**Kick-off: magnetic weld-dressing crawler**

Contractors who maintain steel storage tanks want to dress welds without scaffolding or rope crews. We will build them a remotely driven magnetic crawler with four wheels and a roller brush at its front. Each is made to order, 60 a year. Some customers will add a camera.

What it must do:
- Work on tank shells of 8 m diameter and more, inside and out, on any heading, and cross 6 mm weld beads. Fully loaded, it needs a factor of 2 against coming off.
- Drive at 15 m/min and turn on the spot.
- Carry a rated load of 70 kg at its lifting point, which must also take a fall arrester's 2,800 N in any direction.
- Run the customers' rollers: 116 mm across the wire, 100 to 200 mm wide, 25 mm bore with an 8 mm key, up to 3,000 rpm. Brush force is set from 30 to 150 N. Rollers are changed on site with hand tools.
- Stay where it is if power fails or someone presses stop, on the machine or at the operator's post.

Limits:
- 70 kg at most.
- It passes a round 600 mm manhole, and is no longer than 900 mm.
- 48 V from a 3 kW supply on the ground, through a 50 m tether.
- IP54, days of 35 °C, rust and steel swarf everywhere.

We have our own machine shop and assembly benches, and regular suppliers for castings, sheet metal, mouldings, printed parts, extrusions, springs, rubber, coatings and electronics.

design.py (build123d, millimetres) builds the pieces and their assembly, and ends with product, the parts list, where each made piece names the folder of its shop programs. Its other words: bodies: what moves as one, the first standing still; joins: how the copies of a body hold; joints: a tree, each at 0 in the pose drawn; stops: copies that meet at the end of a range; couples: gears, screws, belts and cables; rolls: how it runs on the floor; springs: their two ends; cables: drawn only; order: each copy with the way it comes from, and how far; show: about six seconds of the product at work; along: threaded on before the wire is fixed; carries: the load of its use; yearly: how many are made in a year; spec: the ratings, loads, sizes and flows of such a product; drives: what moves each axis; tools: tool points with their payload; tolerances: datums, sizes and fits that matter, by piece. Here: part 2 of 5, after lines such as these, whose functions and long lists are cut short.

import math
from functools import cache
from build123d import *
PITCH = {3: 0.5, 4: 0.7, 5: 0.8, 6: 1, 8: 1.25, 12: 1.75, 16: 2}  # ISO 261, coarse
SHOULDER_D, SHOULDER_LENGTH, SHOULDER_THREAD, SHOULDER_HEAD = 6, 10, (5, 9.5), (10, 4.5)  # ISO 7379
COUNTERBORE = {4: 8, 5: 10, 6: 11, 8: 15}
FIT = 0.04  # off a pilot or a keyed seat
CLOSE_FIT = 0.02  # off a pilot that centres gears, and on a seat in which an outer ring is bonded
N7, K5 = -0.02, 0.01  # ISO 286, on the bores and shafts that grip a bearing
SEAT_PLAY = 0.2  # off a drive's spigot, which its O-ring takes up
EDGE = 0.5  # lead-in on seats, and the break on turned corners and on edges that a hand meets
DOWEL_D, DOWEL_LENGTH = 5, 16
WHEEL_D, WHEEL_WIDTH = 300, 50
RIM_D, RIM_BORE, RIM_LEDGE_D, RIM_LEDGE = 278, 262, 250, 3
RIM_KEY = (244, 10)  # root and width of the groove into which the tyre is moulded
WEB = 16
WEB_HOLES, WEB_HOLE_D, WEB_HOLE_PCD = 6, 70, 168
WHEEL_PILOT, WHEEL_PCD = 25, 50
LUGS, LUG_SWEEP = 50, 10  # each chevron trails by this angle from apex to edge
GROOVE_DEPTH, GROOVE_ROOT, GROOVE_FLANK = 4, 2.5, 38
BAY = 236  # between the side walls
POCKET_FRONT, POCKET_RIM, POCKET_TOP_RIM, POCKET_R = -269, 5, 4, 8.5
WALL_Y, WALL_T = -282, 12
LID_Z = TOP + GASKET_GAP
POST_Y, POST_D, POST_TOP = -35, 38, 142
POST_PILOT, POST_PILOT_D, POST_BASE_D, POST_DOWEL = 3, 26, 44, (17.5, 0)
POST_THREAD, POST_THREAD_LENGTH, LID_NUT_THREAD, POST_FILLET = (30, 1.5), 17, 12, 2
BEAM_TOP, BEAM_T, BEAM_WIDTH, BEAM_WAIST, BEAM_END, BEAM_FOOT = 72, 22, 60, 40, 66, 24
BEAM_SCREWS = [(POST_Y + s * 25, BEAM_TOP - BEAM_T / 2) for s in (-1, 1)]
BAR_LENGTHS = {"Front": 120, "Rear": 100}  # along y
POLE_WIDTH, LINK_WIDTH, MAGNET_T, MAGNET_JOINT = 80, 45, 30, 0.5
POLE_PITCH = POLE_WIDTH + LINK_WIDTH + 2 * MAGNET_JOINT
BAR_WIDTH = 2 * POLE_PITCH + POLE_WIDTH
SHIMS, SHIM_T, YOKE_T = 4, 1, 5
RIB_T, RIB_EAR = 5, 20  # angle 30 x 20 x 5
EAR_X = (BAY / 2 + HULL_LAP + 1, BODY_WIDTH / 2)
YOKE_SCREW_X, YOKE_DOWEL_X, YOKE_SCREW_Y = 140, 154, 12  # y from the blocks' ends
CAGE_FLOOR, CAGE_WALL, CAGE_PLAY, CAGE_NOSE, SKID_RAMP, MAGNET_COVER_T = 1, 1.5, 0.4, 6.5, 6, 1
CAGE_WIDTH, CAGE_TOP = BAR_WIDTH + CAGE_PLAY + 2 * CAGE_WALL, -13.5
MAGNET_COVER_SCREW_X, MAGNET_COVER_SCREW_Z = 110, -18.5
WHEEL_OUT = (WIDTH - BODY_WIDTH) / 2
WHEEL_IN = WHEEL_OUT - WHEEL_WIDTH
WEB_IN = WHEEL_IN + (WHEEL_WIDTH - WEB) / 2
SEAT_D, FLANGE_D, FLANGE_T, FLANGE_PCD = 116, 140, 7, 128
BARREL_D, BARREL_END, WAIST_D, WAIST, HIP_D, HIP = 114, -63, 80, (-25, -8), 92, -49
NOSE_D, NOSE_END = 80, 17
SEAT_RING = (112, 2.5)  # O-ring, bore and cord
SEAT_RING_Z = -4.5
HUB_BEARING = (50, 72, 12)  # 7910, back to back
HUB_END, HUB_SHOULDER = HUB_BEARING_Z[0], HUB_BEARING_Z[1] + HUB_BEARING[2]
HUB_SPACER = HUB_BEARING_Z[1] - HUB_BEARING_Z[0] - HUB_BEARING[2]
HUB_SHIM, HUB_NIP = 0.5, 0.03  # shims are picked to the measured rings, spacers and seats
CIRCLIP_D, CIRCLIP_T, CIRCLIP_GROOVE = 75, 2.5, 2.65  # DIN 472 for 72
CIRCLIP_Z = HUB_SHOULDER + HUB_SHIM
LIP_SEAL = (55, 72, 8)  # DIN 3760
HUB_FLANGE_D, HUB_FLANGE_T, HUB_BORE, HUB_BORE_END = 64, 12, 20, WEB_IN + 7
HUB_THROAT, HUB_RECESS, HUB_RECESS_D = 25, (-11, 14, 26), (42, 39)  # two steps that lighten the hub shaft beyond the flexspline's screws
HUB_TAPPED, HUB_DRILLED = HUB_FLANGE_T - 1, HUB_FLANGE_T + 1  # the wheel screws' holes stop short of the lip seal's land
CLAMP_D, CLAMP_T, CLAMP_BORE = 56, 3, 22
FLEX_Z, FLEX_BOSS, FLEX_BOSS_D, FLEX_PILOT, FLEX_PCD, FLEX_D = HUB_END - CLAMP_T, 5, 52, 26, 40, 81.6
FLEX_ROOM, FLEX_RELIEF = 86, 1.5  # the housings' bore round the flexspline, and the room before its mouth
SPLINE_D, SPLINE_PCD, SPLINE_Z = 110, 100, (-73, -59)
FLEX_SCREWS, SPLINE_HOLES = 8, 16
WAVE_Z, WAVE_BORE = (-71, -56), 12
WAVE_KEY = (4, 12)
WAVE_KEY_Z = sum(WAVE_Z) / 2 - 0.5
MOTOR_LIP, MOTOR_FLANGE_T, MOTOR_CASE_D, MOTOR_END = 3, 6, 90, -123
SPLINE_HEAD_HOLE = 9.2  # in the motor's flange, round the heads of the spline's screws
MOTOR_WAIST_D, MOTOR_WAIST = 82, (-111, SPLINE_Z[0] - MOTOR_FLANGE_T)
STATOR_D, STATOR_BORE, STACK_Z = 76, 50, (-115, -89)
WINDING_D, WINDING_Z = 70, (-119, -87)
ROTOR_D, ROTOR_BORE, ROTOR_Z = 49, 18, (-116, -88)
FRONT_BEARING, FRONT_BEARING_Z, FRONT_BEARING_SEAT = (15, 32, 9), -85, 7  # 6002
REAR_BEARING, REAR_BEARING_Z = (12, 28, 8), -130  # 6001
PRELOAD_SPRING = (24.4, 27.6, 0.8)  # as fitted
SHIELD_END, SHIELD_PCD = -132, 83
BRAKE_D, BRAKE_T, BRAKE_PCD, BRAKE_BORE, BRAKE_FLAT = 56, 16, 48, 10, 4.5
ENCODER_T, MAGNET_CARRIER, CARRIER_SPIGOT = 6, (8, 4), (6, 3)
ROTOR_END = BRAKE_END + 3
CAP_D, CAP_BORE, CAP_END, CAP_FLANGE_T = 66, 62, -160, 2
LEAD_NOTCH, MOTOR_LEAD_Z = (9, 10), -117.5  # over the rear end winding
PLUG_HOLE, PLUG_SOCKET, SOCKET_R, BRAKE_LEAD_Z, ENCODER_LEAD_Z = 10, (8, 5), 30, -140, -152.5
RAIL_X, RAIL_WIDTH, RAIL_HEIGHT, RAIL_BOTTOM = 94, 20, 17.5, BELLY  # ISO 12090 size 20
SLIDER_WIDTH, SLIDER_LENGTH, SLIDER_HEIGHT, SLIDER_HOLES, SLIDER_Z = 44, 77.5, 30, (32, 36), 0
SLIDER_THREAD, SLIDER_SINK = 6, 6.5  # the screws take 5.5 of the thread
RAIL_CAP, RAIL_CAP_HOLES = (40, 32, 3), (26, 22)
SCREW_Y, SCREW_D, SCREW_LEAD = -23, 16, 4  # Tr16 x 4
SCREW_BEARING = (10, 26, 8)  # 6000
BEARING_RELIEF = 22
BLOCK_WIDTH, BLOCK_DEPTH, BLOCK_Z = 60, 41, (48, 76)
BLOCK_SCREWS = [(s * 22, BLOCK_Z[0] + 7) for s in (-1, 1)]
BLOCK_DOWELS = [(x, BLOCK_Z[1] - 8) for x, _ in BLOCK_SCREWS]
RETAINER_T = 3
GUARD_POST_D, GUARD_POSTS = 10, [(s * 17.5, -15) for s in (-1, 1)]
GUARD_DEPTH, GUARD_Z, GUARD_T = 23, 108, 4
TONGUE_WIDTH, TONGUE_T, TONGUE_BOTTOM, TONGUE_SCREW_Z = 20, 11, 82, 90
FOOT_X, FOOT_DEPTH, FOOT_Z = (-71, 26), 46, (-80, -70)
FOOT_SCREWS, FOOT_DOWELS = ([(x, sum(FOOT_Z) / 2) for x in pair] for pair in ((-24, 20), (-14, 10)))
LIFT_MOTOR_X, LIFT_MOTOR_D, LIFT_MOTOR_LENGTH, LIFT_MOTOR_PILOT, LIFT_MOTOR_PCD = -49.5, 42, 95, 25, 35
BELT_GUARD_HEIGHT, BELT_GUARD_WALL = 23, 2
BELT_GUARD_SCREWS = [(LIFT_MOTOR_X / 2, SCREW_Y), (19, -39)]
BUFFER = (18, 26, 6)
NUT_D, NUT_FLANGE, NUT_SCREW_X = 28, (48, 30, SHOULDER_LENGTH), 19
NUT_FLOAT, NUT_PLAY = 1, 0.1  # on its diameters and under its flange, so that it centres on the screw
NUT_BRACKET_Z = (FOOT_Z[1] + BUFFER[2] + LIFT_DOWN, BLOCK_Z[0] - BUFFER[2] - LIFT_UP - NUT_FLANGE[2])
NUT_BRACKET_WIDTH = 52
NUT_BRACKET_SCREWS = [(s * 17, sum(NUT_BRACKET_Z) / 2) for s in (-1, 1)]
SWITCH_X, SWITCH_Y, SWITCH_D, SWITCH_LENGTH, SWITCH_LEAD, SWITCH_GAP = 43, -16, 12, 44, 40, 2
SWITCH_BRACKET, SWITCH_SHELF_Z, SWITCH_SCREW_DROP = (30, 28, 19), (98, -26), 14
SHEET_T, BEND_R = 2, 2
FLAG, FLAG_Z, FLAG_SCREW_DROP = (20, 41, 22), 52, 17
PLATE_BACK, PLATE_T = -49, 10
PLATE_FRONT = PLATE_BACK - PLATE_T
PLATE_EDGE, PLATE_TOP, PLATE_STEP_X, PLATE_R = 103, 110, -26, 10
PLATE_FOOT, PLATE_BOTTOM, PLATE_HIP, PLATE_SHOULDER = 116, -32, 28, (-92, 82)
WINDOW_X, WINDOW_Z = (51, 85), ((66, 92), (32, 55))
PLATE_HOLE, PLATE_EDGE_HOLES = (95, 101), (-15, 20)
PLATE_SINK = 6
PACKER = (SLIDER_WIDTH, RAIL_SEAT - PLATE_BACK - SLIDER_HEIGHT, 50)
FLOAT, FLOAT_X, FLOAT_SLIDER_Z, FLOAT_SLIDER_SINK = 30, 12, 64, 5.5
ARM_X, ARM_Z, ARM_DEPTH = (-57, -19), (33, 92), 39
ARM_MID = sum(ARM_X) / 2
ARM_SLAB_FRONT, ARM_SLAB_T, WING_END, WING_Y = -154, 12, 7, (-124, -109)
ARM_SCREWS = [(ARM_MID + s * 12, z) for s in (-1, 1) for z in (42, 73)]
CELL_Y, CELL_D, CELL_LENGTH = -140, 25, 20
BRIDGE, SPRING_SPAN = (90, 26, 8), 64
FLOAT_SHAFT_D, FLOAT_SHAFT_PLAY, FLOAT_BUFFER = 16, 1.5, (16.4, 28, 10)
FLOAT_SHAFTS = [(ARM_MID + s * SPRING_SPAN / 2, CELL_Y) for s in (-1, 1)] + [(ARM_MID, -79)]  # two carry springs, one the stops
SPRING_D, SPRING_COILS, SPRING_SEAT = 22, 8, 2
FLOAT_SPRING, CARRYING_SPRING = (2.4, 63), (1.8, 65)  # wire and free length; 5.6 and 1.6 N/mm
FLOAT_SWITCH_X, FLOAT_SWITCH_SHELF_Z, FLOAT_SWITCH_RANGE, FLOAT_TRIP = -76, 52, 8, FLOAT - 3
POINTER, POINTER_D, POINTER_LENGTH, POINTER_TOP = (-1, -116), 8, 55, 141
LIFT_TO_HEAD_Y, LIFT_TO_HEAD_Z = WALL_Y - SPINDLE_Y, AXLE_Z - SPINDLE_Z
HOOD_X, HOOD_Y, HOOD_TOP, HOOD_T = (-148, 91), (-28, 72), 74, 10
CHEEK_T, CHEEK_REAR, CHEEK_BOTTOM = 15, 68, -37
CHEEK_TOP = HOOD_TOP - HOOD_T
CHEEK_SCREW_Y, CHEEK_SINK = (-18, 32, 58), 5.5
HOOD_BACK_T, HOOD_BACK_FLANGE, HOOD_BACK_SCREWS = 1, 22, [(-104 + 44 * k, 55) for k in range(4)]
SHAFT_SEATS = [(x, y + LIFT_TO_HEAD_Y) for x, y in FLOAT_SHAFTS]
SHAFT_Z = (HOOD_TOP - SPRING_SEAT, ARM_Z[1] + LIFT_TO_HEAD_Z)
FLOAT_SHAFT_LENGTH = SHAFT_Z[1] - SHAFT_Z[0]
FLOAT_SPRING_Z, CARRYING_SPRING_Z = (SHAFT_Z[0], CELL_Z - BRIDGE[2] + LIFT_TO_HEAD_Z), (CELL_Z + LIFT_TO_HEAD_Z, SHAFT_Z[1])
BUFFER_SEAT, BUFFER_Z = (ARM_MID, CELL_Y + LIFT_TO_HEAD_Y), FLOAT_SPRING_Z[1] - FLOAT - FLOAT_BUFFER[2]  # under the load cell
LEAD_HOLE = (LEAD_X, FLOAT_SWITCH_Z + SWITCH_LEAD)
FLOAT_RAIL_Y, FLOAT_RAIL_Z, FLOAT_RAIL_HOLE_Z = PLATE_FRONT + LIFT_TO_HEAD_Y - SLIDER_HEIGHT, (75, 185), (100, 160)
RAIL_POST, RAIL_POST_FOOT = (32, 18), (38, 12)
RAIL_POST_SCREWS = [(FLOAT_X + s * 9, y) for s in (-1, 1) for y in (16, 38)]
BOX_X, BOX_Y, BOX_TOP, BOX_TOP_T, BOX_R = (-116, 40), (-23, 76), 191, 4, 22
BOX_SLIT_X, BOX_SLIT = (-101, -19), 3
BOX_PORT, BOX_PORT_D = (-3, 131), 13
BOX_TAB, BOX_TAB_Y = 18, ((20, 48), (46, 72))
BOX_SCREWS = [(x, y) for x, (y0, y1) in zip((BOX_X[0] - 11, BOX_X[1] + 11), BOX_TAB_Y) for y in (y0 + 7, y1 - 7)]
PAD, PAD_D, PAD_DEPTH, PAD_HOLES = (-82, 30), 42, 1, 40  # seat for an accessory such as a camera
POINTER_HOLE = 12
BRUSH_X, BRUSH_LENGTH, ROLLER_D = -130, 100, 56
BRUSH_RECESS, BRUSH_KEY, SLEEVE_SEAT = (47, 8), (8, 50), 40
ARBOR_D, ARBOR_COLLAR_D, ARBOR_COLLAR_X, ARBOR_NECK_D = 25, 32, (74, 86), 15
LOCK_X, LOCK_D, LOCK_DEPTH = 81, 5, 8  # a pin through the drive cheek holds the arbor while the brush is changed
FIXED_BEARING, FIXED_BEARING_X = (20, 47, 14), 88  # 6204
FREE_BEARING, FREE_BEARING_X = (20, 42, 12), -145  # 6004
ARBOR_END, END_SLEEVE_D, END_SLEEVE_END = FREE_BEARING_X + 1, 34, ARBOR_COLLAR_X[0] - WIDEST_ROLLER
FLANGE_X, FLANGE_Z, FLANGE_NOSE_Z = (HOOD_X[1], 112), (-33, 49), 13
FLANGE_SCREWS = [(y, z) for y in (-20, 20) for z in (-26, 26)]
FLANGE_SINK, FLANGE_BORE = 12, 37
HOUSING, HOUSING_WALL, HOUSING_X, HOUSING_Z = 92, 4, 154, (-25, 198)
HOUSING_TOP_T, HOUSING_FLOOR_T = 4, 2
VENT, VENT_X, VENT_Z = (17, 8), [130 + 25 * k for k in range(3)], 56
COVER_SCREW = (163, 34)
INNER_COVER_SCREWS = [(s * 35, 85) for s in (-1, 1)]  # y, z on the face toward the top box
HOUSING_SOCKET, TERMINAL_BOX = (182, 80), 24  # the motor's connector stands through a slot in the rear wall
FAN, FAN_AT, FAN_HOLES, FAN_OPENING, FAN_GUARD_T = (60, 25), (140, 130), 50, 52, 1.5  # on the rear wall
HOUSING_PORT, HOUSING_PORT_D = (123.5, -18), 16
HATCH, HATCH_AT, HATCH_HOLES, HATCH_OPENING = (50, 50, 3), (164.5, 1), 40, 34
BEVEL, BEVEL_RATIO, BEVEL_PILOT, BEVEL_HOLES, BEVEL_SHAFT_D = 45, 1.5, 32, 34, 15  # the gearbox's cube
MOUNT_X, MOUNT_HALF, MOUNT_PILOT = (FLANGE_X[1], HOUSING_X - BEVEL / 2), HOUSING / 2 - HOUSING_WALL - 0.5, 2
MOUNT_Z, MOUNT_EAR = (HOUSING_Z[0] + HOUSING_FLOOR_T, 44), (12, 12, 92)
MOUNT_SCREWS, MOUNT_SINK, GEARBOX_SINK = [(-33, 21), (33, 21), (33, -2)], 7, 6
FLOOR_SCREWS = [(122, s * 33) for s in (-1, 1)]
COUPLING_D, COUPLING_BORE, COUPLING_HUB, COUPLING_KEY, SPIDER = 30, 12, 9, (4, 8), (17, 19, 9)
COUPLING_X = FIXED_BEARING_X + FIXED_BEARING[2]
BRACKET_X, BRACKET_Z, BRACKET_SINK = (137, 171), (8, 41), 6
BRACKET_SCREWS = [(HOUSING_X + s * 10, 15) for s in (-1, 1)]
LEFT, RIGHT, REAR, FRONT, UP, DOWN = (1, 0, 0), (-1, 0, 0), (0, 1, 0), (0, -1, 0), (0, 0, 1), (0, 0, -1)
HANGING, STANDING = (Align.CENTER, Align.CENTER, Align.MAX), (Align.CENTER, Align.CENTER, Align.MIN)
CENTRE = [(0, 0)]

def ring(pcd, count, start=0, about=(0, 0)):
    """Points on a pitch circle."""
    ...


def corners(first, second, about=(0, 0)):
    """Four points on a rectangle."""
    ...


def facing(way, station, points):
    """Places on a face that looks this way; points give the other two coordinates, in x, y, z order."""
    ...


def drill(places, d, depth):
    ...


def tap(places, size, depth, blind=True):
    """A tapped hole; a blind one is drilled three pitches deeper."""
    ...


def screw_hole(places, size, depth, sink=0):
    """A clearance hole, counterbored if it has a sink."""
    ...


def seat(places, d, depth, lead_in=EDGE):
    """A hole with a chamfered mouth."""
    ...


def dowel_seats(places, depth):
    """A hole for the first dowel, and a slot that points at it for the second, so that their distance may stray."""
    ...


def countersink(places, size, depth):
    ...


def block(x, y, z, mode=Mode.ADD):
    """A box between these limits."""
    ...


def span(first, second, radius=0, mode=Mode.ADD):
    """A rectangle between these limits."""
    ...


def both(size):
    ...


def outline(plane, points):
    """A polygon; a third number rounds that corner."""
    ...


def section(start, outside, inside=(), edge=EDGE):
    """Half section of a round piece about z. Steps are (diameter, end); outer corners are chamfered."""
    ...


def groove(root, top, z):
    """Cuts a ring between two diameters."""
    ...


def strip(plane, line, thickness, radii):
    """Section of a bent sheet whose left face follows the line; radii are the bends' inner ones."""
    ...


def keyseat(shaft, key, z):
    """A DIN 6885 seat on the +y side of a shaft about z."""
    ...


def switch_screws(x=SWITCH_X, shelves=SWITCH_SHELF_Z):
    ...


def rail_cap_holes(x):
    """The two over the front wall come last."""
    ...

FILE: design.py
@cache
def make_crossbeam():
    """Carries the fall arrester's pull from the post into both side walls; its wide feet take the twist of a pull along the tank."""
    foot = BAY / 2 - BEAM_FOOT
    quarter = [(POST_D / 2, BEAM_WIDTH / 2), (foot, BEAM_WAIST / 2, POCKET_R), (foot, BEAM_END / 2, 3), (BAY / 2, BEAM_END / 2)]
    half = [(p[0], -p[1], *p[2:]) for p in quarter] + quarter[::-1]
    with BuildPart() as beam:
        extrude(outline(Plane.XY, half + [(-p[0], *p[1:]) for p in half[::-1]]), BEAM_T, dir=DOWN)
        seat(facing(UP, 0, CENTRE), POST_PILOT_D, POST_PILOT + 0.5)
        screw_hole(facing(UP, 0, CENTRE), 16, BEAM_T)
        seat(facing(UP, 0, [POST_DOWEL]), DOWEL_D, DOWEL_LENGTH / 2)
        for way in LEFT, RIGHT:
            tap(facing(way, way[0] * BAY / 2, [(y - POST_Y, z - BEAM_TOP) for y, z in BEAM_SCREWS]), 8, 18)
    return beam.part


@cache
def make_anchor_post():
    """A dowel keeps it from turning with the eye or the lid nut."""
    height = POST_TOP - BEAM_TOP
    with BuildPart() as post:
        revolve(section(-POST_PILOT, [(POST_PILOT_D - FIT, 0), (POST_BASE_D, LID_Z - BEAM_TOP), (POST_THREAD[0], height)]), Axis.Z)
        fillet(post.edges().filter_by(GeomType.CIRCLE).sort_by_distance((0, 0, LID_Z - BEAM_TOP))[0], POST_FILLET)
        seat(facing(DOWN, 0, [POST_DOWEL]), DOWEL_D, DOWEL_LENGTH / 2 + 1)
        tap(facing(UP, height, CENTRE), 16, 27)  # a wall between the two keeps rain out
        tap(facing(DOWN, -POST_PILOT, CENTRE), 16, 24)
    return post.part


# ================================================================ magnet bars; z = 0 is the yoke's underside
def yoke_screws(length):
    return corners(2 * YOKE_SCREW_X, length + 2 * YOKE_SCREW_Y)


def yoke_dowels(length):
    """Both go into the right side wall."""
    return [(-YOKE_DOWEL_X, y) for y in both(length + 2 * YOKE_SCREW_Y)]


def poles():
    return [(k * POLE_PITCH, 0) for k in (-1, 0, 1)]


def magnet_screws(length, middles):
    return [(x, y) for x, _ in middles for y in both(length / 2)]


def bar_edges(length):
    """A place on the blocks' front and one on their rear, with y outward."""
    return [Rot(0, 0, turn) * Pos(0, length / 2) for turn in (180, 0)]


def shim_places(length):
    """Layer by layer on the four ears."""
    return [Pos(x, y, YOKE_T + k * SHIM_T) * Rot(0, 0, 180 * (x < 0)) for k in range(SHIMS) for x, y in yoke_screws(length)]


def rib_screws(lift):
    return facing(REAR, RIB_T + lift, [(x, MAGNET_COVER_SCREW_Z) for x in both(2 * MAGNET_COVER_SCREW_X)])


def magnet_cover_screws(length):
    return [edge * place for edge in bar_edges(length) for place in rib_screws(CAGE_NOSE + MAGNET_COVER_T)]


def skid_line(length):
    """Down one nose of the cage, along its ramps and its floor, and up the other."""
    end, low = length / 2 + RIB_T + CAGE_NOSE, -MAGNET_T - CAGE_FLOOR
    half = [(end - SKID_RAMP, low), (end, low + SKID_RAMP), (end, CAGE_TOP)]
    return [(-y, z) for y, z in half[::-1]] + half


@cache
def yoke(length):
    """The blocks are screwed and bonded to it. Those between the poles carry most of the flux, so it can be thin."""
    edge, ear = length / 2 + RIB_T, length / 2 + RIB_EAR
    quarter = [(BAR_WIDTH / 2, ear, 3), (EAR_X[0], ear, 3), (EAR_X[0], edge, 6.5)]
    half = quarter + [(-p[0], *p[1:]) for p in quarter[::-1]]
    with BuildPart() as plate:
        extrude(outline(Plane.XY, half + [(-p[0], -p[1], p[2]) for p in half]), YOKE_T)
        screw_hole(facing(UP, YOKE_T, yoke_screws(length)), 8, YOKE_T)
        drill(facing(UP, YOKE_T, yoke_dowels(length)), DOWEL_D, YOKE_T)
        tap(facing(UP, YOKE_T, magnet_screws(length, poles())), 6, YOKE_T, blind=False)
    return plate.part


def make_front_yoke():
    return yoke(BAR_LENGTHS["Front"])


def make_rear_yoke():
    return yoke(BAR_LENGTHS["Rear"])


@cache
def make_magnet_rib():
    """Two lie under the yoke's edges, bonded to the blocks, and carry the pull out to the side walls. z runs away from the yoke."""
    with BuildPart() as rib:
        block(both(BAR_WIDTH), (0, RIB_T), (0, MAGNET_T))
        block(both(BAR_WIDTH), (0, RIB_EAR), (0, RIB_T))
        with BuildSketch():
            span(both(2 * EAR_X[0]), (RIB_T + EDGE, 2 * RIB_EAR), 6.5)
        extrude(amount=RIB_T, mode=Mode.SUBTRACT)
        screw_hole(facing(DOWN, 0, [(x, YOKE_SCREW_Y) for x in both(2 * YOKE_SCREW_X)]), 8, RIB_T)
        tap([Rot(0, 180, 0) * place for place in rib_screws(0)], 4, RIB_T, blind=False)
    return rib.part


@cache
def make_yoke_shim():
    """One comes out of each stack for every millimetre of tread that has worn off; the origin is its screw."""
    with BuildPart() as shim:
        with BuildSketch():
            span([x - YOKE_SCREW_X for x in EAR_X], both(2 * (RIB_EAR - YOKE_SCREW_Y)), 2)
        extrude(amount=SHIM_T)
        screw_hole(facing(UP, SHIM_T, CENTRE), 8, SHIM_T)
        screw_hole(facing(UP, SHIM_T, [(YOKE_DOWEL_X - YOKE_SCREW_X, 0)]), DOWEL_D, SHIM_T)
    return shim.part


@cache
def magnet_cage(length):
    """A tray that closes the bar's ends, backs the skid's ramps against the ribs, and cushions the blocks from the skid."""
    first, *bends, last = skid_line(length)
    inside = length + 2 * RIB_T + CAGE_PLAY
    with BuildPart() as cage:
        extrude(outline(Plane.YZ, [first, *[(*p, MAGNET_COVER_T) for p in bends], last]), CAGE_WIDTH / 2, both=True)
        block(both(CAGE_WIDTH), both(inside), (CAGE_TOP, 0))
        Box(BAR_WIDTH + CAGE_PLAY, inside, MAGNET_T, align=HANGING, mode=Mode.SUBTRACT)
        screw_hole(magnet_cover_screws(length), 4, CAGE_NOSE + MAGNET_COVER_T)
    return cage.part


def make_front_magnet_cage():
    return magnet_cage(BAR_LENGTHS["Front"])


def make_rear_magnet_cage():
    return magnet_cage(BAR_LENGTHS["Rear"])


@cache
def magnet_cover(length):
    """A ramped skid of non-magnetic sheet. Unscrewed and pulled off with the cage, it takes the swarf with it."""
    t = MAGNET_COVER_T
    with BuildPart() as cover:
        extrude(strip(Plane.YZ, skid_line(length), t, [t] * 4), CAGE_WIDTH / 2, both=True)
        screw_hole(magnet_cover_screws(length), 4, t)
    return cover.part


def make_front_magnet_cover():
    return magnet_cover(BAR_LENGTHS["Front"])


def make_rear_magnet_cover():
    return magnet_cover(BAR_LENGTHS["Rear"])


# ================================================================ wheel and drive
def wheel_screws():
    return ring(WHEEL_PCD, 6, 30)


@cache
def make_rim():
    web_out = WEB_IN + WEB
    inside = [(RIM_BORE, WEB_IN - RIM_LEDGE), (RIM_LEDGE_D, WEB_IN), (WHEEL_PILOT, web_out), (RIM_LEDGE_D, web_out + RIM_LEDGE), (RIM_BORE, WHEEL_OUT)]
    with BuildPart() as rim:
        revolve(section(WHEEL_IN, [(RIM_D, WHEEL_OUT)], inside), Axis.Z)
        groove(RIM_KEY[0], WHEEL_D, [WEB_IN + WEB / 2 + z for z in both(RIM_KEY[1])])
        for way, face in (UP, web_out), (DOWN, WEB_IN):
            seat(facing(way, face, ring(WEB_HOLE_PCD, WEB_HOLES)), WEB_HOLE_D, WEB)
        screw_hole(facing(UP, web_out, wheel_screws()), 8, WEB)
    return rim.part


@cache
def chevron():
    """One groove of the tread, with its apex on +x and z = 0 in the wheel's middle."""
    root, rise, sweep = WHEEL_D / 2 - GROOVE_DEPTH, 2 * GROOVE_DEPTH, math.radians(LUG_SWEEP)
    mouth = GROOVE_ROOT / 2 + rise * math.tan(math.radians(GROOVE_FLANK))
    flanks = outline(Plane.XY, [(root, -GROOVE_ROOT / 2), (root + rise, -mouth), (root + rise, mouth), (root, GROOVE_ROOT / 2)])
    run = Vector(root * (math.cos(sweep) - 1), -root * math.sin(sweep), WHEEL_WIDTH / 2)
    with BuildPart() as cut:
        extrude(flanks, 1.1 * run.length, dir=run.normalized())
        mirror(about=Plane.XY)
    return cut.part


@cache
def make_tyre():
    """Solid rubber, vulcanised onto the rim and keyed in its groove against the side force of a turn; z = 0 is its middle."""
    tread, side = chevron(), WHEEL_WIDTH / 2
    half = [(RIM_KEY[0] / 2, RIM_KEY[1] / 2), (RIM_D / 2, RIM_KEY[1] / 2), (RIM_D / 2, side - EDGE), (RIM_D / 2 - EDGE, side), (WHEEL_D / 2, side)]
    with BuildPart() as tyre:
        revolve(outline(Plane.XZ, [(r, -z) for r, z in half] + half[::-1]), Axis.Z)
        with PolarLocations(0, LUGS):
            add(tread, mode=Mode.SUBTRACT)
    return tyre.part


@cache
def make_hub_shaft():
    flange = WEB_IN - HUB_FLANGE_T
    outside = [(HUB_BEARING[0] + K5, HUB_SHOULDER + HUB_SHIM - HUB_NIP), (LIP_SEAL[0], flange), (HUB_FLANGE_D, WEB_IN), (WHEEL_PILOT - FIT, WEB_IN + 10)]
    inside = [(FLEX_PILOT, HUB_RECESS[0] + 1), (HUB_THROAT, HUB_RECESS[-1] + 1), (HUB_BORE, HUB_BORE_END), (0, WEB_IN + 10)]
    with BuildPart() as shaft:
        revolve(section(HUB_END, outside, inside), Axis.Z)
        groove(HUB_RECESS_D[0], HUB_THROAT - 1, HUB_RECESS[:2])
        groove(HUB_RECESS_D[1], HUB_THROAT - 1, HUB_RECESS[1:])
        tap(facing(UP, WEB_IN, wheel_screws()), 8, HUB_TAPPED, blind=False)
        drill(facing(UP, WEB_IN, wheel_screws()), 8 - PITCH[8], HUB_DRILLED)
        tap(facing(DOWN, HUB_END, ring(FLEX_PCD, FLEX_SCREWS)), 8, 10)
    return shaft.part


def motor_screws():
    """Every fourth screw of the circular spline also holds the motor."""
    return ring(SPLINE_PCD, SPLINE_HOLES)[2::4]


def spline_screws():
    return [p for p in ring(SPLINE_PCD, SPLINE_HOLES) if p not in motor_screws()]


@cache
def make_bearing_housing():
    outside = [(BARREL_D, WAIST[0]), (SEAT_D - SEAT_PLAY, 0), (FLANGE_D, FLANGE_T), (NOSE_D, NOSE_END)]
    inside = [(SPLINE_D, SPLINE_Z[1]), (FLEX_ROOM, FLEX_Z), (HUB_BEARING[1] - 5, HUB_END), (HUB_BEARING[1] + N7, NOSE_END)]
    with BuildPart() as housing:
        revolve(section(BARREL_END, outside, inside), Axis.Z)
        groove(WAIST_D, FLANGE_D, WAIST)
        groove(HIP_D, FLANGE_D, (HIP, WAIST[0]))
        groove(SEAT_RING[0], SEAT_D, (SEAT_RING_Z - 1.7, SEAT_RING_Z + 1.7))
        groove(CIRCLIP_D, HUB_BEARING[1] - 1, (CIRCLIP_Z + CIRCLIP_T - CIRCLIP_GROOVE, CIRCLIP_Z + CIRCLIP_T))
        screw_hole(facing(UP, FLANGE_T, ring(FLANGE_PCD, 6)), 6, FLANGE_T)
        tap(facing(DOWN, SPLINE_Z[1], ring(SPLINE_PCD, SPLINE_HOLES)), 5, HIP - SPLINE_Z[1], blind=False)
    return housing.part


@cache
def make_bearing_spacer():
    """As long as the outer one, so that the matched pair has its preload once the clamp ring nips the inner rings."""
    with BuildPart() as spacer:
        revolve(section(0, [(CLAMP_D, HUB_SPACER)], [(HUB_BEARING[0] + 0.2, HUB_SPACER)]), Axis.Z)
    return spacer.part


@cache
def make_outer_spacer():
    with BuildPart() as spacer:
        revolve(section(0, [(HUB_BEARING[1] - 0.2, HUB_SPACER)], [(HUB_BEARING[1] - 6, HUB_SPACER)]), Axis.Z)
    return spacer.part


@cache
def make_clamp_ring():
    """Clamps the hub bearings and centres the flexspline on the hub shaft."""
    outside = [(FLEX_PILOT - CLOSE_FIT, 0), (CLAMP_D, CLAMP_T), (FLEX_PILOT - CLOSE_FIT, 2 * CLAMP_T)]
    with BuildPart() as clamp:
        revolve(section(-CLAMP_T, outside, [(CLAMP_BORE, 2 * CLAMP_T)]), Axis.Z)
        screw_hole(facing(UP, CLAMP_T, ring(FLEX_PCD, FLEX_SCREWS)), 8, CLAMP_T)
    return clamp.part


def cap_screws():
    return ring(SHIELD_PCD, 3, 30)


@cache
def make_motor_housing():
    """The stator slides in with its lead lying in the notch, which clocks it; the end shield closes the notch.

    Its lip centres it on the circular spline; flange sealant on both faces of that keeps the grease in.
    """
    face, seat_end = SPLINE_Z[0], FRONT_BEARING_Z + FRONT_BEARING[2]
    outside = [(MOTOR_CASE_D, face - MOTOR_FLANGE_T), (BARREL_D, face + MOTOR_LIP)]
    inside = [(STATOR_D, STACK_Z[1]), (WINDING_D + 2, seat_end - FRONT_BEARING_SEAT), (FRONT_BEARING[1] + CLOSE_FIT, seat_end),
              (FRONT_BEARING[1] - 4, face - FLEX_RELIEF), (FLEX_ROOM, face), (SPLINE_D, face + MOTOR_LIP)]
    with BuildPart() as housing:
        revolve(section(MOTOR_END, outside, inside), Axis.Z)
        groove(MOTOR_WAIST_D, BARREL_D, MOTOR_WAIST)
        screw_hole(facing(UP, face, motor_screws()), 5, MOTOR_FLANGE_T)
        drill(facing(UP, face, spline_screws()), SPLINE_HEAD_HOLE, MOTOR_FLANGE_T)
        tap(facing(DOWN, MOTOR_END, cap_screws()), 3, 8)
        block(both(LEAD_NOTCH[0]), (0, MOTOR_CASE_D), (MOTOR_END, MOTOR_END + LEAD_NOTCH[1]), Mode.SUBTRACT)
    return housing.part

@cache
def make_rotor_shaft():
    end = WAVE_Z[1] - 0.5
    outside = [(BRAKE_BORE - FIT, REAR_BEARING_Z), (REAR_BEARING[0] + K5, REAR_BEARING_Z + REAR_BEARING[2]), (16, ROTOR_Z[0] - 2),
               (ROTOR_BORE - FIT, ROTOR_Z[1]), (20, FRONT_BEARING_Z), (FRONT_BEARING[0] + K5, FRONT_BEARING_Z + FRONT_BEARING[2]),
               (14, WAVE_Z[0]), (WAVE_BORE - CLOSE_FIT, end)]
    with BuildPart() as shaft:
        revolve(section(ROTOR_END, outside, edge=0.3), Axis.Z)
        keyseat(WAVE_BORE, WAVE_KEY, WAVE_KEY_Z)
        block(both(BRAKE_BORE), (BRAKE_FLAT - FIT, BRAKE_BORE), (ROTOR_END, SHIELD_END), Mode.SUBTRACT)  # drives the brake disc
        tap(facing(UP, end, CENTRE), 4, 8)
        drill(facing(DOWN, ROTOR_END, CENTRE), CARRIER_SPIGOT[0] + 0.1, CARRIER_SPIGOT[1])
    return shaft.part


@cache
def make_end_shield():
    """The rear bearing floats in it, on a wave spring."""
    spigot_end = MOTOR_END + 2
    inside = [(REAR_BEARING[1] - 4, REAR_BEARING_Z - PRELOAD_SPRING[2]), (REAR_BEARING[1] + FIT, MOTOR_END), (WINDING_D + 2, spigot_end)]
    outside = [(CAP_BORE - FIT, REAR_BEARING_Z), (MOTOR_CASE_D, MOTOR_END), (STATOR_D - FIT, spigot_end)]
    with BuildPart() as shield:
        revolve(section(SHIELD_END, outside, inside, 0.3), Axis.Z)
        screw_hole(facing(UP, MOTOR_END, cap_screws()), 3, MOTOR_END - REAR_BEARING_Z)
        tap(facing(DOWN, SHIELD_END, ring(BRAKE_PCD, 3, 30)), 3, spigot_end - SHIELD_END, blind=False)
    return shield.part


def cap_holes(radius=CAP_D / 2):
    return facing(REAR, radius, [(0, BRAKE_LEAD_Z), (0, ENCODER_LEAD_Z)])


@cache
def make_encoder_cap():
    """The plugs of brake and encoder go in through its two holes after it is on."""
    outside = [(CAP_D, REAR_BEARING_Z - CAP_FLANGE_T), (MOTOR_CASE_D, REAR_BEARING_Z)]
    with BuildPart() as cap:
        revolve(section(CAP_END, outside, [(0, CAP_END + 2), (CAP_BORE, REAR_BEARING_Z)]), Axis.Z)
        screw_hole(facing(UP, REAR_BEARING_Z, cap_screws()), 3, CAP_FLANGE_T)
        drill(cap_holes(), PLUG_HOLE, CAP_D / 4)
    return cap.part


# ================================================================ lift
@cache
def make_rail_cap():
    """Keeps the slider on its rail; the front holes are spare."""
    holes = rail_cap_holes(0)
    with BuildPart() as cap:
        with BuildSketch():
            span(both(RAIL_CAP[0]), (WALL_T - RAIL_CAP[1], WALL_T), 2)
        extrude(amount=RAIL_CAP[2])
        countersink(facing(UP, RAIL_CAP[2], holes[2:]), 3, RAIL_CAP[2])
        tap(facing(UP, RAIL_CAP[2], holes[:2]), 3, RAIL_CAP[2], blind=False)
    return cap.part


@cache
def make_lift_block():
    """The lead screw hangs in its two bearings."""
    axis = facing(UP, BLOCK_Z[1], [(0, SCREW_Y)])
    with BuildPart() as lift_block:
        block(both(BLOCK_WIDTH), (-BLOCK_DEPTH, 0), BLOCK_Z)
        seat(axis, SCREW_BEARING[1] + CLOSE_FIT, 2 * SCREW_BEARING[2])
        drill(axis, BEARING_RELIEF, BLOCK_Z[1] - BLOCK_Z[0])
        tap(facing(UP, BLOCK_Z[1], GUARD_POSTS), 5, 10)
        tap(facing(REAR, 0, BLOCK_SCREWS), 6, 15)
        dowel_seats(facing(REAR, 0, BLOCK_DOWELS[::-1]), DOWEL_LENGTH / 2 + 1)
    return lift_block.part


@cache
def make_bearing_retainer():
    with BuildPart() as retainer:
        with BuildSketch():
            span(both(NUT_BRACKET_WIDTH), (2 - BLOCK_DEPTH, -2), 3)
        extrude(amount=RETAINER_T)
        drill(facing(UP, RETAINER_T, [(0, SCREW_Y)]), BEARING_RELIEF, RETAINER_T)
        screw_hole(facing(UP, RETAINER_T, GUARD_POSTS), 5, RETAINER_T)
    return retainer.part


@cache
def make_guard_post():
    length = GUARD_Z - BLOCK_Z[1] - RETAINER_T
    with BuildPart() as post:
        revolve(section(0, [(GUARD_POST_D, length)], edge=0.3), Axis.Z)
        screw_hole(facing(UP, length, CENTRE), 5, length)
    return post.part


@cache
def make_screw_guard():
    """Roofs the lead screw's lock nut; z = 0 is the roof's underside."""
    with BuildPart() as guard:
        block(both(BLOCK_WIDTH), (-GUARD_DEPTH, 0), (0, GUARD_T))
        block(both(TONGUE_WIDTH), (-TONGUE_T, 0), (TONGUE_BOTTOM - GUARD_Z, 0))
        screw_hole(facing(UP, GUARD_T, GUARD_POSTS), 5, GUARD_T)
        screw_hole(facing(FRONT, -TONGUE_T, [(0, TONGUE_SCREW_Z - GUARD_Z)]), 5, TONGUE_T)
    return guard.part


def lift_motor_screws():
    return ring(LIFT_MOTOR_PCD, 4, 45, (LIFT_MOTOR_X, SCREW_Y))


def foot_outline(plane, rear=0, inset=0):
    x0, x1, front = FOOT_X[0] + inset, FOOT_X[1] - inset, inset - FOOT_DEPTH
    return outline(plane, [(x0, front, 6 - inset), (x1, front, 6 - inset), (x1, rear - inset), (x0, rear - inset)])


@cache
def make_foot_plate():
    """Carries the lift motor; the lead screw's lower bearing floats in it. z = 0 is its underside."""
    t = FOOT_Z[1] - FOOT_Z[0]
    with BuildPart() as foot:
        extrude(foot_outline(Plane.XY), t)
        seat(facing(DOWN, 0, [(0, SCREW_Y)]), SCREW_BEARING[1] + FIT, SCREW_BEARING[2] + EDGE)
        drill(facing(DOWN, 0, [(0, SCREW_Y)]), BEARING_RELIEF, t)
        seat(facing(UP, t, [(LIFT_MOTOR_X, SCREW_Y)]), LIFT_MOTOR_PILOT, t)
        countersink(facing(DOWN, 0, lift_motor_screws()), 4, t)
        tap(facing(DOWN, 0, BELT_GUARD_SCREWS), 4, t, blind=False)
        tap(facing(REAR, 0, [(x, t / 2) for x, _ in FOOT_SCREWS]), 5, 14)
        dowel_seats(facing(REAR, 0, [(x, t / 2) for x, _ in FOOT_DOWELS[::-1]]), DOWEL_LENGTH / 2 + 1)
    return foot.part


@cache
def make_belt_guard():
    bosses = facing(UP, 0, BELT_GUARD_SCREWS)
    with BuildPart() as guard:
        extrude(foot_outline(Plane.XY, -1), BELT_GUARD_HEIGHT, dir=DOWN)
        extrude(foot_outline(Plane.XY, -1, BELT_GUARD_WALL), BELT_GUARD_HEIGHT - BELT_GUARD_WALL, dir=DOWN, mode=Mode.SUBTRACT)
        with Locations(*bosses):
            Cylinder(5.5, BELT_GUARD_HEIGHT, align=HANGING)
        screw_hole(bosses, 4, BELT_GUARD_HEIGHT)
    return guard.part


def rubber_ring(bore, outside, height):
    with BuildPart() as buffer:
        with BuildSketch():
            Circle(outside / 2)
            Circle(bore / 2, mode=Mode.SUBTRACT)
        extrude(amount=height)
    return buffer.part


@cache
def make_lift_buffer():
    return rubber_ring(*BUFFER)


@cache
def make_float_buffer():
    return rubber_ring(*FLOAT_BUFFER)


def nut_screws():
    return [(x, SCREW_Y) for x in both(2 * NUT_SCREW_X)]


@cache
def make_nut_bracket():
    height = NUT_BRACKET_Z[1] - NUT_BRACKET_Z[0]
    with BuildPart() as bracket:
        block(both(NUT_BRACKET_WIDTH), (PLATE_BACK, -5), NUT_BRACKET_Z)
        seat(facing(UP, NUT_BRACKET_Z[1], [(0, SCREW_Y)]), NUT_D + NUT_FLOAT, height)
        tap(facing(UP, NUT_BRACKET_Z[1], nut_screws()), 5, height, blind=False)
        tap(facing(FRONT, PLATE_BACK, NUT_BRACKET_SCREWS), 6, 15)
    return bracket.part


@cache
def make_switch_bracket():
    """z = 0 is the top of its shelf, y = 0 the front wall."""
    width, reach, drop = SWITCH_BRACKET
    with BuildPart() as bracket:
        extrude(strip(Plane.YZ, [(-reach, 0), (0, 0), (0, -drop)], SHEET_T, [BEND_R]), width / 2, both=True)
        drill(facing(UP, 0, [(0, SWITCH_Y)]), SWITCH_D + 0.4, SHEET_T)
        screw_hole(facing(REAR, 0, switch_screws(0, [0])), 4, SHEET_T)
    return bracket.part


# ================================================================ carriage and float
def slider_screws():
    return [p for x in both(2 * RAIL_X) for p in corners(*SLIDER_HOLES, (x, SLIDER_Z))]


def float_slider_screws():
    return corners(*SLIDER_HOLES, (FLOAT_X, FLOAT_SLIDER_Z))


def float_switch_screws():
    return switch_screws(FLOAT_SWITCH_X, [FLOAT_SWITCH_SHELF_Z])


def flag_screws():
    return [(SWITCH_X + s, FLAG_Z - FLAG_SCREW_DROP) for s in both(FLAG[0] / 2)]


@cache
def make_flag():
    """Steel target of both limit switches; y = 0 is the carriage plate."""
    width, reach, drop = FLAG
    with BuildPart() as flag:
        extrude(strip(Plane.YZ, [(0, -drop), (0, 0), (reach, 0)], SHEET_T, [BEND_R]), width / 2, both=True)
        screw_hole(facing(FRONT, 0, [(x - SWITCH_X, z - FLAG_Z) for x, z in flag_screws()]), 3, SHEET_T)
    return flag.part


@cache
def make_packer():
    with BuildPart() as packer:
        Box(*PACKER)
        screw_hole(facing(REAR, PACKER[1] / 2, corners(*SLIDER_HOLES)), 5, PACKER[1])
    return packer.part


@cache
def make_carriage_plate():
    """y = 0 is its back."""
    slope, (side, shoulder) = PLATE_FOOT - PLATE_EDGE, PLATE_SHOULDER
    edge = [(-PLATE_FOOT, PLATE_BOTTOM, 4), (PLATE_FOOT, PLATE_BOTTOM, 4), (PLATE_FOOT, PLATE_HIP, 4), (PLATE_EDGE, PLATE_HIP + slope, PLATE_R),
            (PLATE_EDGE, PLATE_TOP, PLATE_R), (PLATE_STEP_X, PLATE_TOP, 4), (PLATE_STEP_X, shoulder, PLATE_R), (side, shoulder, 4),
            (side, PLATE_HIP + PLATE_FOOT + side, PLATE_R), (-PLATE_FOOT, PLATE_HIP, 4)]
    with BuildPart() as plate:
        extrude(outline(Plane.XZ, edge), PLATE_T, dir=FRONT)
        with BuildSketch(Plane.XZ):
            for z in WINDOW_Z:
                span(WINDOW_X, z, 3.5)
        extrude(amount=PLATE_T, mode=Mode.SUBTRACT)
        screw_hole(facing(FRONT, -PLATE_T, slider_screws()), 5, PLATE_T, SLIDER_SINK)
        screw_hole(facing(FRONT, -PLATE_T, NUT_BRACKET_SCREWS) + facing(REAR, 0, ARM_SCREWS), 6, PLATE_T, PLATE_SINK)
        screw_hole(facing(REAR, 0, float_slider_screws()), 5, PLATE_T, FLOAT_SLIDER_SINK)
        tap(facing(REAR, 0, flag_screws()), 3, PLATE_T, blind=False)
        tap(facing(REAR, 0, float_switch_screws()), 4, PLATE_T, blind=False)
        drill(facing(REAR, 0, [LEAD_HOLE]), PLUG_HOLE, PLATE_T)
        tap(facing(REAR, 0, [PLATE_HOLE]), 6, PLATE_T, blind=False)  # spare, for an accessory
        tap(facing(UP, PLATE_TOP, [(x, -PLATE_T / 2) for x in PLATE_EDGE_HOLES]), 4, 8)  # spare, for an accessory
    return plate.part


@cache
def make_float_arm():
    """Reaches into the top box, carries the load cell and the pointer; the head hangs on it at the float's lower end."""
    (x0, x1), (w0, w1) = ARM_X, WING_Y
    plan = [(x0, PLATE_FRONT), (x0, ARM_SLAB_FRONT, 6), (x1, ARM_SLAB_FRONT, 6), (x1, w0, POCKET_R), (WING_END, w0, 6), (WING_END, w1, 6),
            (x1, w1, POCKET_R), (x1, PLATE_FRONT)]
    with BuildPart() as arm:
        extrude(outline(Plane.XY.offset(ARM_Z[0]), plan), ARM_Z[1] - ARM_Z[0], dir=UP)
        block((x0, WING_END), (ARM_SLAB_FRONT, PLATE_FRONT - ARM_DEPTH), (ARM_Z[0], ARM_Z[1] - ARM_SLAB_T), Mode.SUBTRACT)
        seat(facing(DOWN, ARM_Z[0], FLOAT_SHAFTS[2:]), FLOAT_SHAFT_D + FLOAT_SHAFT_PLAY, ARM_Z[1] - ARM_Z[0])
        screw_hole(facing(UP, ARM_Z[1], [(ARM_MID, CELL_Y)]), 6, ARM_SLAB_T, PLATE_SINK)
        drill(facing(UP, ARM_Z[1], [POINTER]), POINTER_D + 0.1, ARM_Z[1] - POINTER_TOP + POINTER_LENGTH)
        screw_hole(facing(UP, ARM_Z[1], [POINTER]), 5, ARM_SLAB_T)
        tap(facing(REAR, PLATE_FRONT, ARM_SCREWS), 6, 14)
    return arm.part


@cache
def make_spring_bridge():
    """Hangs on the load cell, between the two pairs of springs."""
    with BuildPart() as bridge:
        with BuildSketch():
            SlotOverall(*BRIDGE[:2])
        extrude(amount=BRIDGE[2])
        drill(facing(UP, BRIDGE[2], [(x, 0) for x in both(SPRING_SPAN)]), FLOAT_SHAFT_D + FLOAT_SHAFT_PLAY, BRIDGE[2])
        screw_hole(facing(UP, BRIDGE[2], CENTRE), 6, BRIDGE[2])
    return bridge.part


def coil_spring(wire, z):
    """The room that its coils take, as fitted"""
    with BuildPart() as spring:
        revolve(section(0, [(SPRING_D, z[1] - z[0])], [(SPRING_D - 2 * wire, z[1] - z[0])], 0), Axis.Z)
    return spring.part


@cache
def make_float_spring():
    return coil_spring(FLOAT_SPRING[0], FLOAT_SPRING_Z)


@cache
def make_carrying_spring():
    return coil_spring(CARRYING_SPRING[0], CARRYING_SPRING_Z)


@cache
def make_float_shaft():
    """It guides only springs or a buffer; the rail guides the head."""
    with BuildPart() as shaft:
        revolve(section(0, [(FLOAT_SHAFT_D, FLOAT_SHAFT_LENGTH)]), Axis.Z)
        tap(facing(UP, FLOAT_SHAFT_LENGTH, CENTRE) + facing(DOWN, 0, CENTRE), 6, 14)
    return shaft.part


@cache
def make_buffer_post():
    """Holds the float's buffer under the bridge, so that the load cell also reads what the buffer takes."""
    height = BUFFER_Z - SHAFT_Z[0]
    with BuildPart() as post:
        revolve(section(0, [(FLOAT_BUFFER[1], height)]), Axis.Z)
        tap(facing(DOWN, 0, CENTRE), 6, 14)
    return post.part


@cache
def make_rail_post():
    """Stands on the hood and carries the float's rail."""
    (width, t), (reach, foot), back, top = RAIL_POST, RAIL_POST_FOOT, FLOAT_RAIL_Y, FLOAT_RAIL_Z[1]
    edge = [(back, HOOD_TOP), (back, top), (back - t, top, 3), (back - t, HOOD_TOP + foot, 6.5), (back - reach, HOOD_TOP + foot), (back - reach, HOOD_TOP)]
    feet = facing(DOWN, HOOD_TOP, [(x - FLOAT_X, y) for x, y in RAIL_POST_SCREWS])
    with BuildPart() as post:
        extrude(outline(Plane.YZ, edge), width / 2, both=True)
        tap(feet[::2], 6, foot, blind=False)
        tap(feet[1::2], 6, foot)
        tap(facing(REAR, back, [(0, z) for z in FLOAT_RAIL_HOLE_Z]), 5, t, blind=False)
    return post.part


# ================================================================ head
def cheek_middles():
    return HOOD_X[0] + CHEEK_T / 2, HOOD_X[1] - CHEEK_T / 2


def cheek_screws():
    return [(x, CHEEK_SCREW_Y[1]) for x in cheek_middles()]


def shoulder_screws():
    """The outer two of each cheek's row; their shoulders put it back in line each time."""
    return [(x, y) for x in cheek_middles() for y in CHEEK_SCREW_Y[::2]]


@cache
def make_hood_top():
    """z = 0 is its upper face."""
    with BuildPart() as top:
        block(HOOD_X, HOOD_Y, (-HOOD_T, 0))
        screw_hole(facing(UP, 0, cheek_screws()), 5, HOOD_T, CHEEK_SINK)
        drill(facing(UP, 0, shoulder_screws()), SHOULDER_D, HOOD_T)
        drill(facing(UP, 0, shoulder_screws()), COUNTERBORE[SHOULDER_D], CHEEK_SINK)
        drill(facing(UP, 0, SHAFT_SEATS[:2]), SPRING_D + 1, SPRING_SEAT)
        drill(facing(UP, 0, SHAFT_SEATS[2:]), FLOAT_SHAFT_D + 0.5, SPRING_SEAT)
        drill(facing(UP, 0, [BUFFER_SEAT]), FLOAT_BUFFER[1] + 0.5, SPRING_SEAT)
        countersink(facing(DOWN, -HOOD_T, SHAFT_SEATS + [BUFFER_SEAT] + RAIL_POST_SCREWS), 6, HOOD_T)
        tap(facing(UP, 0, BOX_SCREWS + HOOD_BACK_SCREWS), 4, HOOD_T, blind=False)
    return top.part


def cheek_blank():
    """What both cheeks share; x = 0 is the middle of their thickness."""
    front, middle, rear = facing(UP, CHEEK_TOP, [(0, y) for y in CHEEK_SCREW_Y])
    shoulder = SHOULDER_LENGTH + CHEEK_SINK - HOOD_T + 1
    block(both(CHEEK_T), (HOOD_Y[0], CHEEK_REAR), (CHEEK_BOTTOM, CHEEK_TOP))
    tap([middle], 5, 13)
    tap([front, rear], SHOULDER_THREAD[0], shoulder + SHOULDER_THREAD[1] + 1)
    seat([front, rear], SHOULDER_D, shoulder)


@cache
def make_idle_cheek():
    """The floating bearing slides in it, and it slides off that bearing when the brush is changed."""
    inner = facing(LEFT, CHEEK_T / 2, CENTRE)
    with BuildPart() as cheek:
        cheek_blank()
        seat(inner, FREE_BEARING[1] + CLOSE_FIT, FREE_BEARING[2] + EDGE)
        drill(inner, FREE_BEARING[1] - 6, CHEEK_T)
    return cheek.part


@cache
def make_drive_cheek():
    outer = facing(LEFT, CHEEK_T / 2, CENTRE)
    with BuildPart() as cheek:
        cheek_blank()
        seat(outer, FIXED_BEARING[1] + CLOSE_FIT, HOOD_X[1] - FIXED_BEARING_X)
        drill(outer, ARBOR_COLLAR_D + 1, CHEEK_T)  # a narrow gap round the collar keeps grit from the bearing
        drill(facing(DOWN, CHEEK_BOTTOM, [(LOCK_X - cheek_middles()[1], 0)]), LOCK_D + 0.5, -CHEEK_BOTTOM)
        tap(facing(LEFT, CHEEK_T / 2, FLANGE_SCREWS), 5, CHEEK_T, blind=False)
    return cheek.part


@cache
def make_hood_back():
    """Stainless, because the sparks strike it. It hangs from the hood's top and leaves the cheeks free."""
    start, end = HOOD_X[0] + CHEEK_T + 0.5, HOOD_X[1] - CHEEK_T - 0.5
    line = [(CHEEK_REAR - HOOD_BACK_FLANGE, CHEEK_TOP), (CHEEK_REAR, CHEEK_TOP), (CHEEK_REAR, CHEEK_BOTTOM)]
    with BuildPart() as back:
        extrude(strip(Plane.YZ.offset(start), line, HOOD_BACK_T, [BEND_R]), end - start, dir=LEFT)
        screw_hole(facing(UP, CHEEK_TOP, HOOD_BACK_SCREWS), 4, HOOD_BACK_T)
    return back.part


@cache
def make_box_wall():
    """Front and sides of the top box, open toward the carriage; z = 0 is the hood."""
    t, height, (x0, x1), (y0, y1) = SHEET_T, BOX_TOP - BOX_TOP_T - HOOD_TOP, BOX_X, BOX_Y
    line = [(x0 + BOX_R + 1, y1 - t), (x0 + t, y1 - t), (x0 + t, y0 + t), (x1 - t, y0 + t), (x1 - t, y1)]
    rise = BEND_R + 2 * t
    tabs = [[(x0 - BOX_TAB, t), (x0, t), (x0, rise)], [(x1, rise), (x1, t), (x1 + BOX_TAB, t)]]
    with BuildPart() as wall:
        extrude(strip(Plane.XY, line, t, (BOX_R - t, BEND_R, BEND_R)), height, dir=UP)  # rounded rear right corner
        block(BOX_SLIT_X, (y0, y0 + t), (0, BOX_SLIT), Mode.SUBTRACT)
        for x, (a, b), tab in zip(BOX_X, BOX_TAB_Y, tabs):
            block((x - t, x + t), (a - t, b + t), (0, rise), Mode.SUBTRACT)
            extrude(strip(Plane.XZ.offset(-a), tab, t, [BEND_R]), b - a, dir=REAR)
        screw_hole(facing(UP, t, BOX_SCREWS), 4, t)
        drill(facing(LEFT, x1, [(BOX_PORT[0], BOX_PORT[1] - HOOD_TOP)]), BOX_PORT_D, t)
    return wall.part


@cache
def make_box_top():
    (x0, x1), (y0, y1), corner = BOX_X, BOX_Y, BEND_R + SHEET_T
    with BuildPart() as top:
        extrude(outline(Plane.XY, [(x0, y0, corner), (x1, y0, corner), (x1, y1), (x0, y1, BOX_R)]), BOX_TOP_T, dir=DOWN)
        drill(facing(UP, 0, [PAD]), PAD_D, PAD_DEPTH)
        tap(facing(UP, 0, corners(PAD_HOLES, PAD_HOLES, PAD)), 4, BOX_TOP_T, blind=False)
        drill(facing(UP, 0, [(POINTER[0], POINTER[1] + LIFT_TO_HEAD_Y)]), POINTER_HOLE, BOX_TOP_T)
    return top.part


@cache
def make_arbor():
    """z is the head's x. It takes one roller 100 to 200 wide on its key; a sleeve fills the rest."""
    end = COUPLING_X + COUPLING_HUB - 0.5
    outside = [(ARBOR_NECK_D - CLOSE_FIT, END_SLEEVE_END + 1), (ARBOR_D - FIT, ARBOR_COLLAR_X[0]), (ARBOR_COLLAR_D, ARBOR_COLLAR_X[1]),
               (27, FIXED_BEARING_X), (FIXED_BEARING[0] + K5, COUPLING_X - 0.5), (COUPLING_BORE - CLOSE_FIT, end)]
    with BuildPart() as arbor:
        revolve(section(ARBOR_END, outside), Axis.Z)
        keyseat(ARBOR_D, BRUSH_KEY, BRUSH_X + BRUSH_LENGTH / 2)
        keyseat(COUPLING_BORE, COUPLING_KEY, COUPLING_X + COUPLING_KEY[1] / 2)
        drill(facing(FRONT, -ARBOR_COLLAR_D / 2, [(0, LOCK_X)]), LOCK_D + 0.5, LOCK_DEPTH)
        tap(facing(UP, end, CENTRE), 4, 8)
        tap(facing(DOWN, ARBOR_END, CENTRE), 6, 15)
    return arbor.part


@cache
def make_end_sleeve():
    """The floating bearing is pressed onto it. The arbor's end screw draws it against brush, sleeve and collar."""
    shoulder = FREE_BEARING_X + FREE_BEARING[2]
    outside = [(FREE_BEARING[0] + K5, shoulder), (26, shoulder + 2), (END_SLEEVE_D, END_SLEEVE_END)]
    with BuildPart() as sleeve:
        revolve(section(FREE_BEARING_X, outside, [(ARBOR_NECK_D, END_SLEEVE_END)]), Axis.Z)
    return sleeve.part


@cache
def make_sleeve():
    length = ARBOR_COLLAR_X[0] - BRUSH_X - BRUSH_LENGTH
    with BuildPart() as sleeve:
        revolve(section(0, [(ROLLER_D, length)], [(BRUSH_RECESS[0], length - SLEEVE_SEAT), (ARBOR_D, length)]), Axis.Z)
    return sleeve.part


@cache
def make_recess_ring():
    """Leads the end sleeve's push to the bottom of a recessed hub; a flush hub goes without it."""
    length = BRUSH_X + BRUSH_RECESS[1] - END_SLEEVE_END
    with BuildPart() as spacer:
        revolve(section(0, [(END_SLEEVE_D, length)], [(ARBOR_D, length)]), Axis.Z)
    return spacer.part


@cache
def make_bearing_flange():
    """Holds the fixed bearing and centres the gear mount; x = 0 is the cheek."""
    t, (low, high) = FLANGE_X[1] - FLANGE_X[0], FLANGE_Z
    edge = [(HOOD_Y[0], low), (MOUNT_HALF, low), (MOUNT_HALF, high), (-MOUNT_HALF, high), (-MOUNT_HALF, FLANGE_NOSE_Z), (HOOD_Y[0], FLANGE_NOSE_Z, 6.5)]
    with BuildPart() as flange:
        extrude(outline(Plane.YZ, edge), t, dir=LEFT)
        seat(facing(RIGHT, 0, CENTRE), FIXED_BEARING[1] + CLOSE_FIT, COUPLING_X - FLANGE_X[0])
        seat(facing(LEFT, t, CENTRE), FLANGE_BORE, t)
        screw_hole(facing(LEFT, t, FLANGE_SCREWS), 5, t, FLANGE_SINK)
        tap(facing(LEFT, t, MOUNT_SCREWS), 6, t, blind=False)
    return flange.part


def gearbox_screws():
    return corners(BEVEL_HOLES, BEVEL_HOLES)


@cache
def make_gear_mount():
    """Houses the coupling and carries the gearbox; two ears beside the motor take the side housing. x = 0 is the bearing flange."""
    t, (low, high), (ear_t, ear_width, ear_top) = MOUNT_X[1] - MOUNT_X[0], MOUNT_Z, MOUNT_EAR
    half = [(MOUNT_HALF, low), (MOUNT_HALF, ear_top, 2), (MOUNT_HALF - ear_width, ear_top, 2), (MOUNT_HALF - ear_width, high, 6.5)]
    with BuildPart() as mount:
        extrude(outline(Plane.YZ, half + [(-p[0], *p[1:]) for p in half[::-1]]), t, dir=LEFT)
        block((ear_t, t), both(HOUSING), (high, ear_top), Mode.SUBTRACT)
        with Locations(*facing(RIGHT, 0, CENTRE)):
            Cylinder((FLANGE_BORE - FIT) / 2, MOUNT_PILOT, align=STANDING)
        seat(facing(LEFT, t, CENTRE), BEVEL_PILOT, t + MOUNT_PILOT)
        screw_hole(facing(LEFT, t, MOUNT_SCREWS), 6, t, MOUNT_SINK)
        screw_hole(facing(RIGHT, 0, gearbox_screws()), 4, t, GEARBOX_SINK)
        tap(facing(RIGHT, 0, INNER_COVER_SCREWS), 5, ear_t, blind=False)
        tap(facing(DOWN, low, [(x - MOUNT_X[0], y) for x, y in FLOOR_SCREWS]), 4, 10)
    return mount.part


@cache
def make_cover_bracket():
    """Sits on the gearbox's front; the side housing is screwed to it."""
    front, t = HOUSING_WALL - HOUSING / 2, (HOUSING - BEVEL) / 2 - HOUSING_WALL
    with BuildPart() as bracket:
        block(BRACKET_X, (front, front + t), BRACKET_Z)
        screw_hole(facing(FRONT, front, BRACKET_SCREWS), 4, t, BRACKET_SINK)
        tap(facing(FRONT, front, [COVER_SCREW]), 5, t, blind=False)
    return bracket.part


def fan_screws():
    return corners(FAN_HOLES, FAN_HOLES, FAN_AT)

@cache
def make_housing_tube():
    """Square tube that slides down over the motor, and is screwed tight by two adjacent walls; x = 0 is its middle.

    The fan blows onto the motor; the air leaves by the port in the top, the vents, the slot and the floor.
    """
    def local(points):
        return [(x - HOUSING_X, z) for x, z in points]

    inside, half = HOUSING - 2 * HOUSING_WALL, HOUSING / 2
    with BuildPart() as tube:
        with BuildSketch(Plane.XY.offset(HOUSING_Z[0])):
            Rectangle(HOUSING, HOUSING)
            Rectangle(inside, inside, mode=Mode.SUBTRACT)
        extrude(amount=HOUSING_Z[1] - HOUSING_TOP_T - HOUSING_Z[0])
        with BuildSketch(Plane.YZ.offset(-half)):  # straddles the bearing flange
            span(both(inside), (2 * HOUSING_Z[0], FLANGE_Z[1] + 3), 4.5)
        extrude(amount=HOUSING_WALL, mode=Mode.SUBTRACT)
        with BuildSketch(Plane.XZ.offset(-half)), Locations(*local([HOUSING_SOCKET])):  # passes the motor's connector
            span(both(TERMINAL_BOX + 2), (-HOUSING_Z[1], TERMINAL_BOX / 2 + 3), 6.5)
        extrude(amount=HOUSING_WALL, mode=Mode.SUBTRACT)
        with BuildSketch(Plane.XZ.offset(half)):
            with Locations(*[(x - HOUSING_X, VENT_Z) for x in VENT_X]):
                RectangleRounded(*VENT, 1.7)
        extrude(amount=-HOUSING_WALL, mode=Mode.SUBTRACT)
        screw_hole(facing(FRONT, -half, local([COVER_SCREW])) + facing(RIGHT, -half, INNER_COVER_SCREWS), 5, HOUSING_WALL)
        drill(facing(REAR, half, local([FAN_AT])), FAN_OPENING, HOUSING_WALL)
        tap(facing(REAR, half, local(fan_screws())), 4, HOUSING_WALL, blind=False)
    return tube.part


def cover_screws(lift=0):
    return facing(FRONT, -HOUSING / 2 - lift, [COVER_SCREW]) + facing(RIGHT, HOUSING_X - HOUSING / 2 - lift, INNER_COVER_SCREWS)


def hatch_screws():
    return corners(HATCH_HOLES, HATCH_HOLES, HATCH_AT)


@cache
def make_housing_top():
    def local(points):
        return facing(UP, 0, [(x - HOUSING_X, y) for x, y in points])

    with BuildPart() as top:
        Box(HOUSING, HOUSING, HOUSING_TOP_T, align=HANGING)
        drill(local([HOUSING_PORT]), HOUSING_PORT_D, HOUSING_TOP_T)
        drill(local([HATCH_AT]), HATCH_OPENING, HOUSING_TOP_T)
        tap(local(hatch_screws()), 3, HOUSING_TOP_T, blind=False)
    return top.part


@cache
def make_hatch():
    with BuildPart() as hatch:
        with BuildSketch():
            RectangleRounded(*HATCH[:2], 4)
        extrude(amount=HATCH[2])
        countersink(facing(UP, HATCH[2], corners(HATCH_HOLES, HATCH_HOLES)), 3, HATCH[2])
    return hatch.part
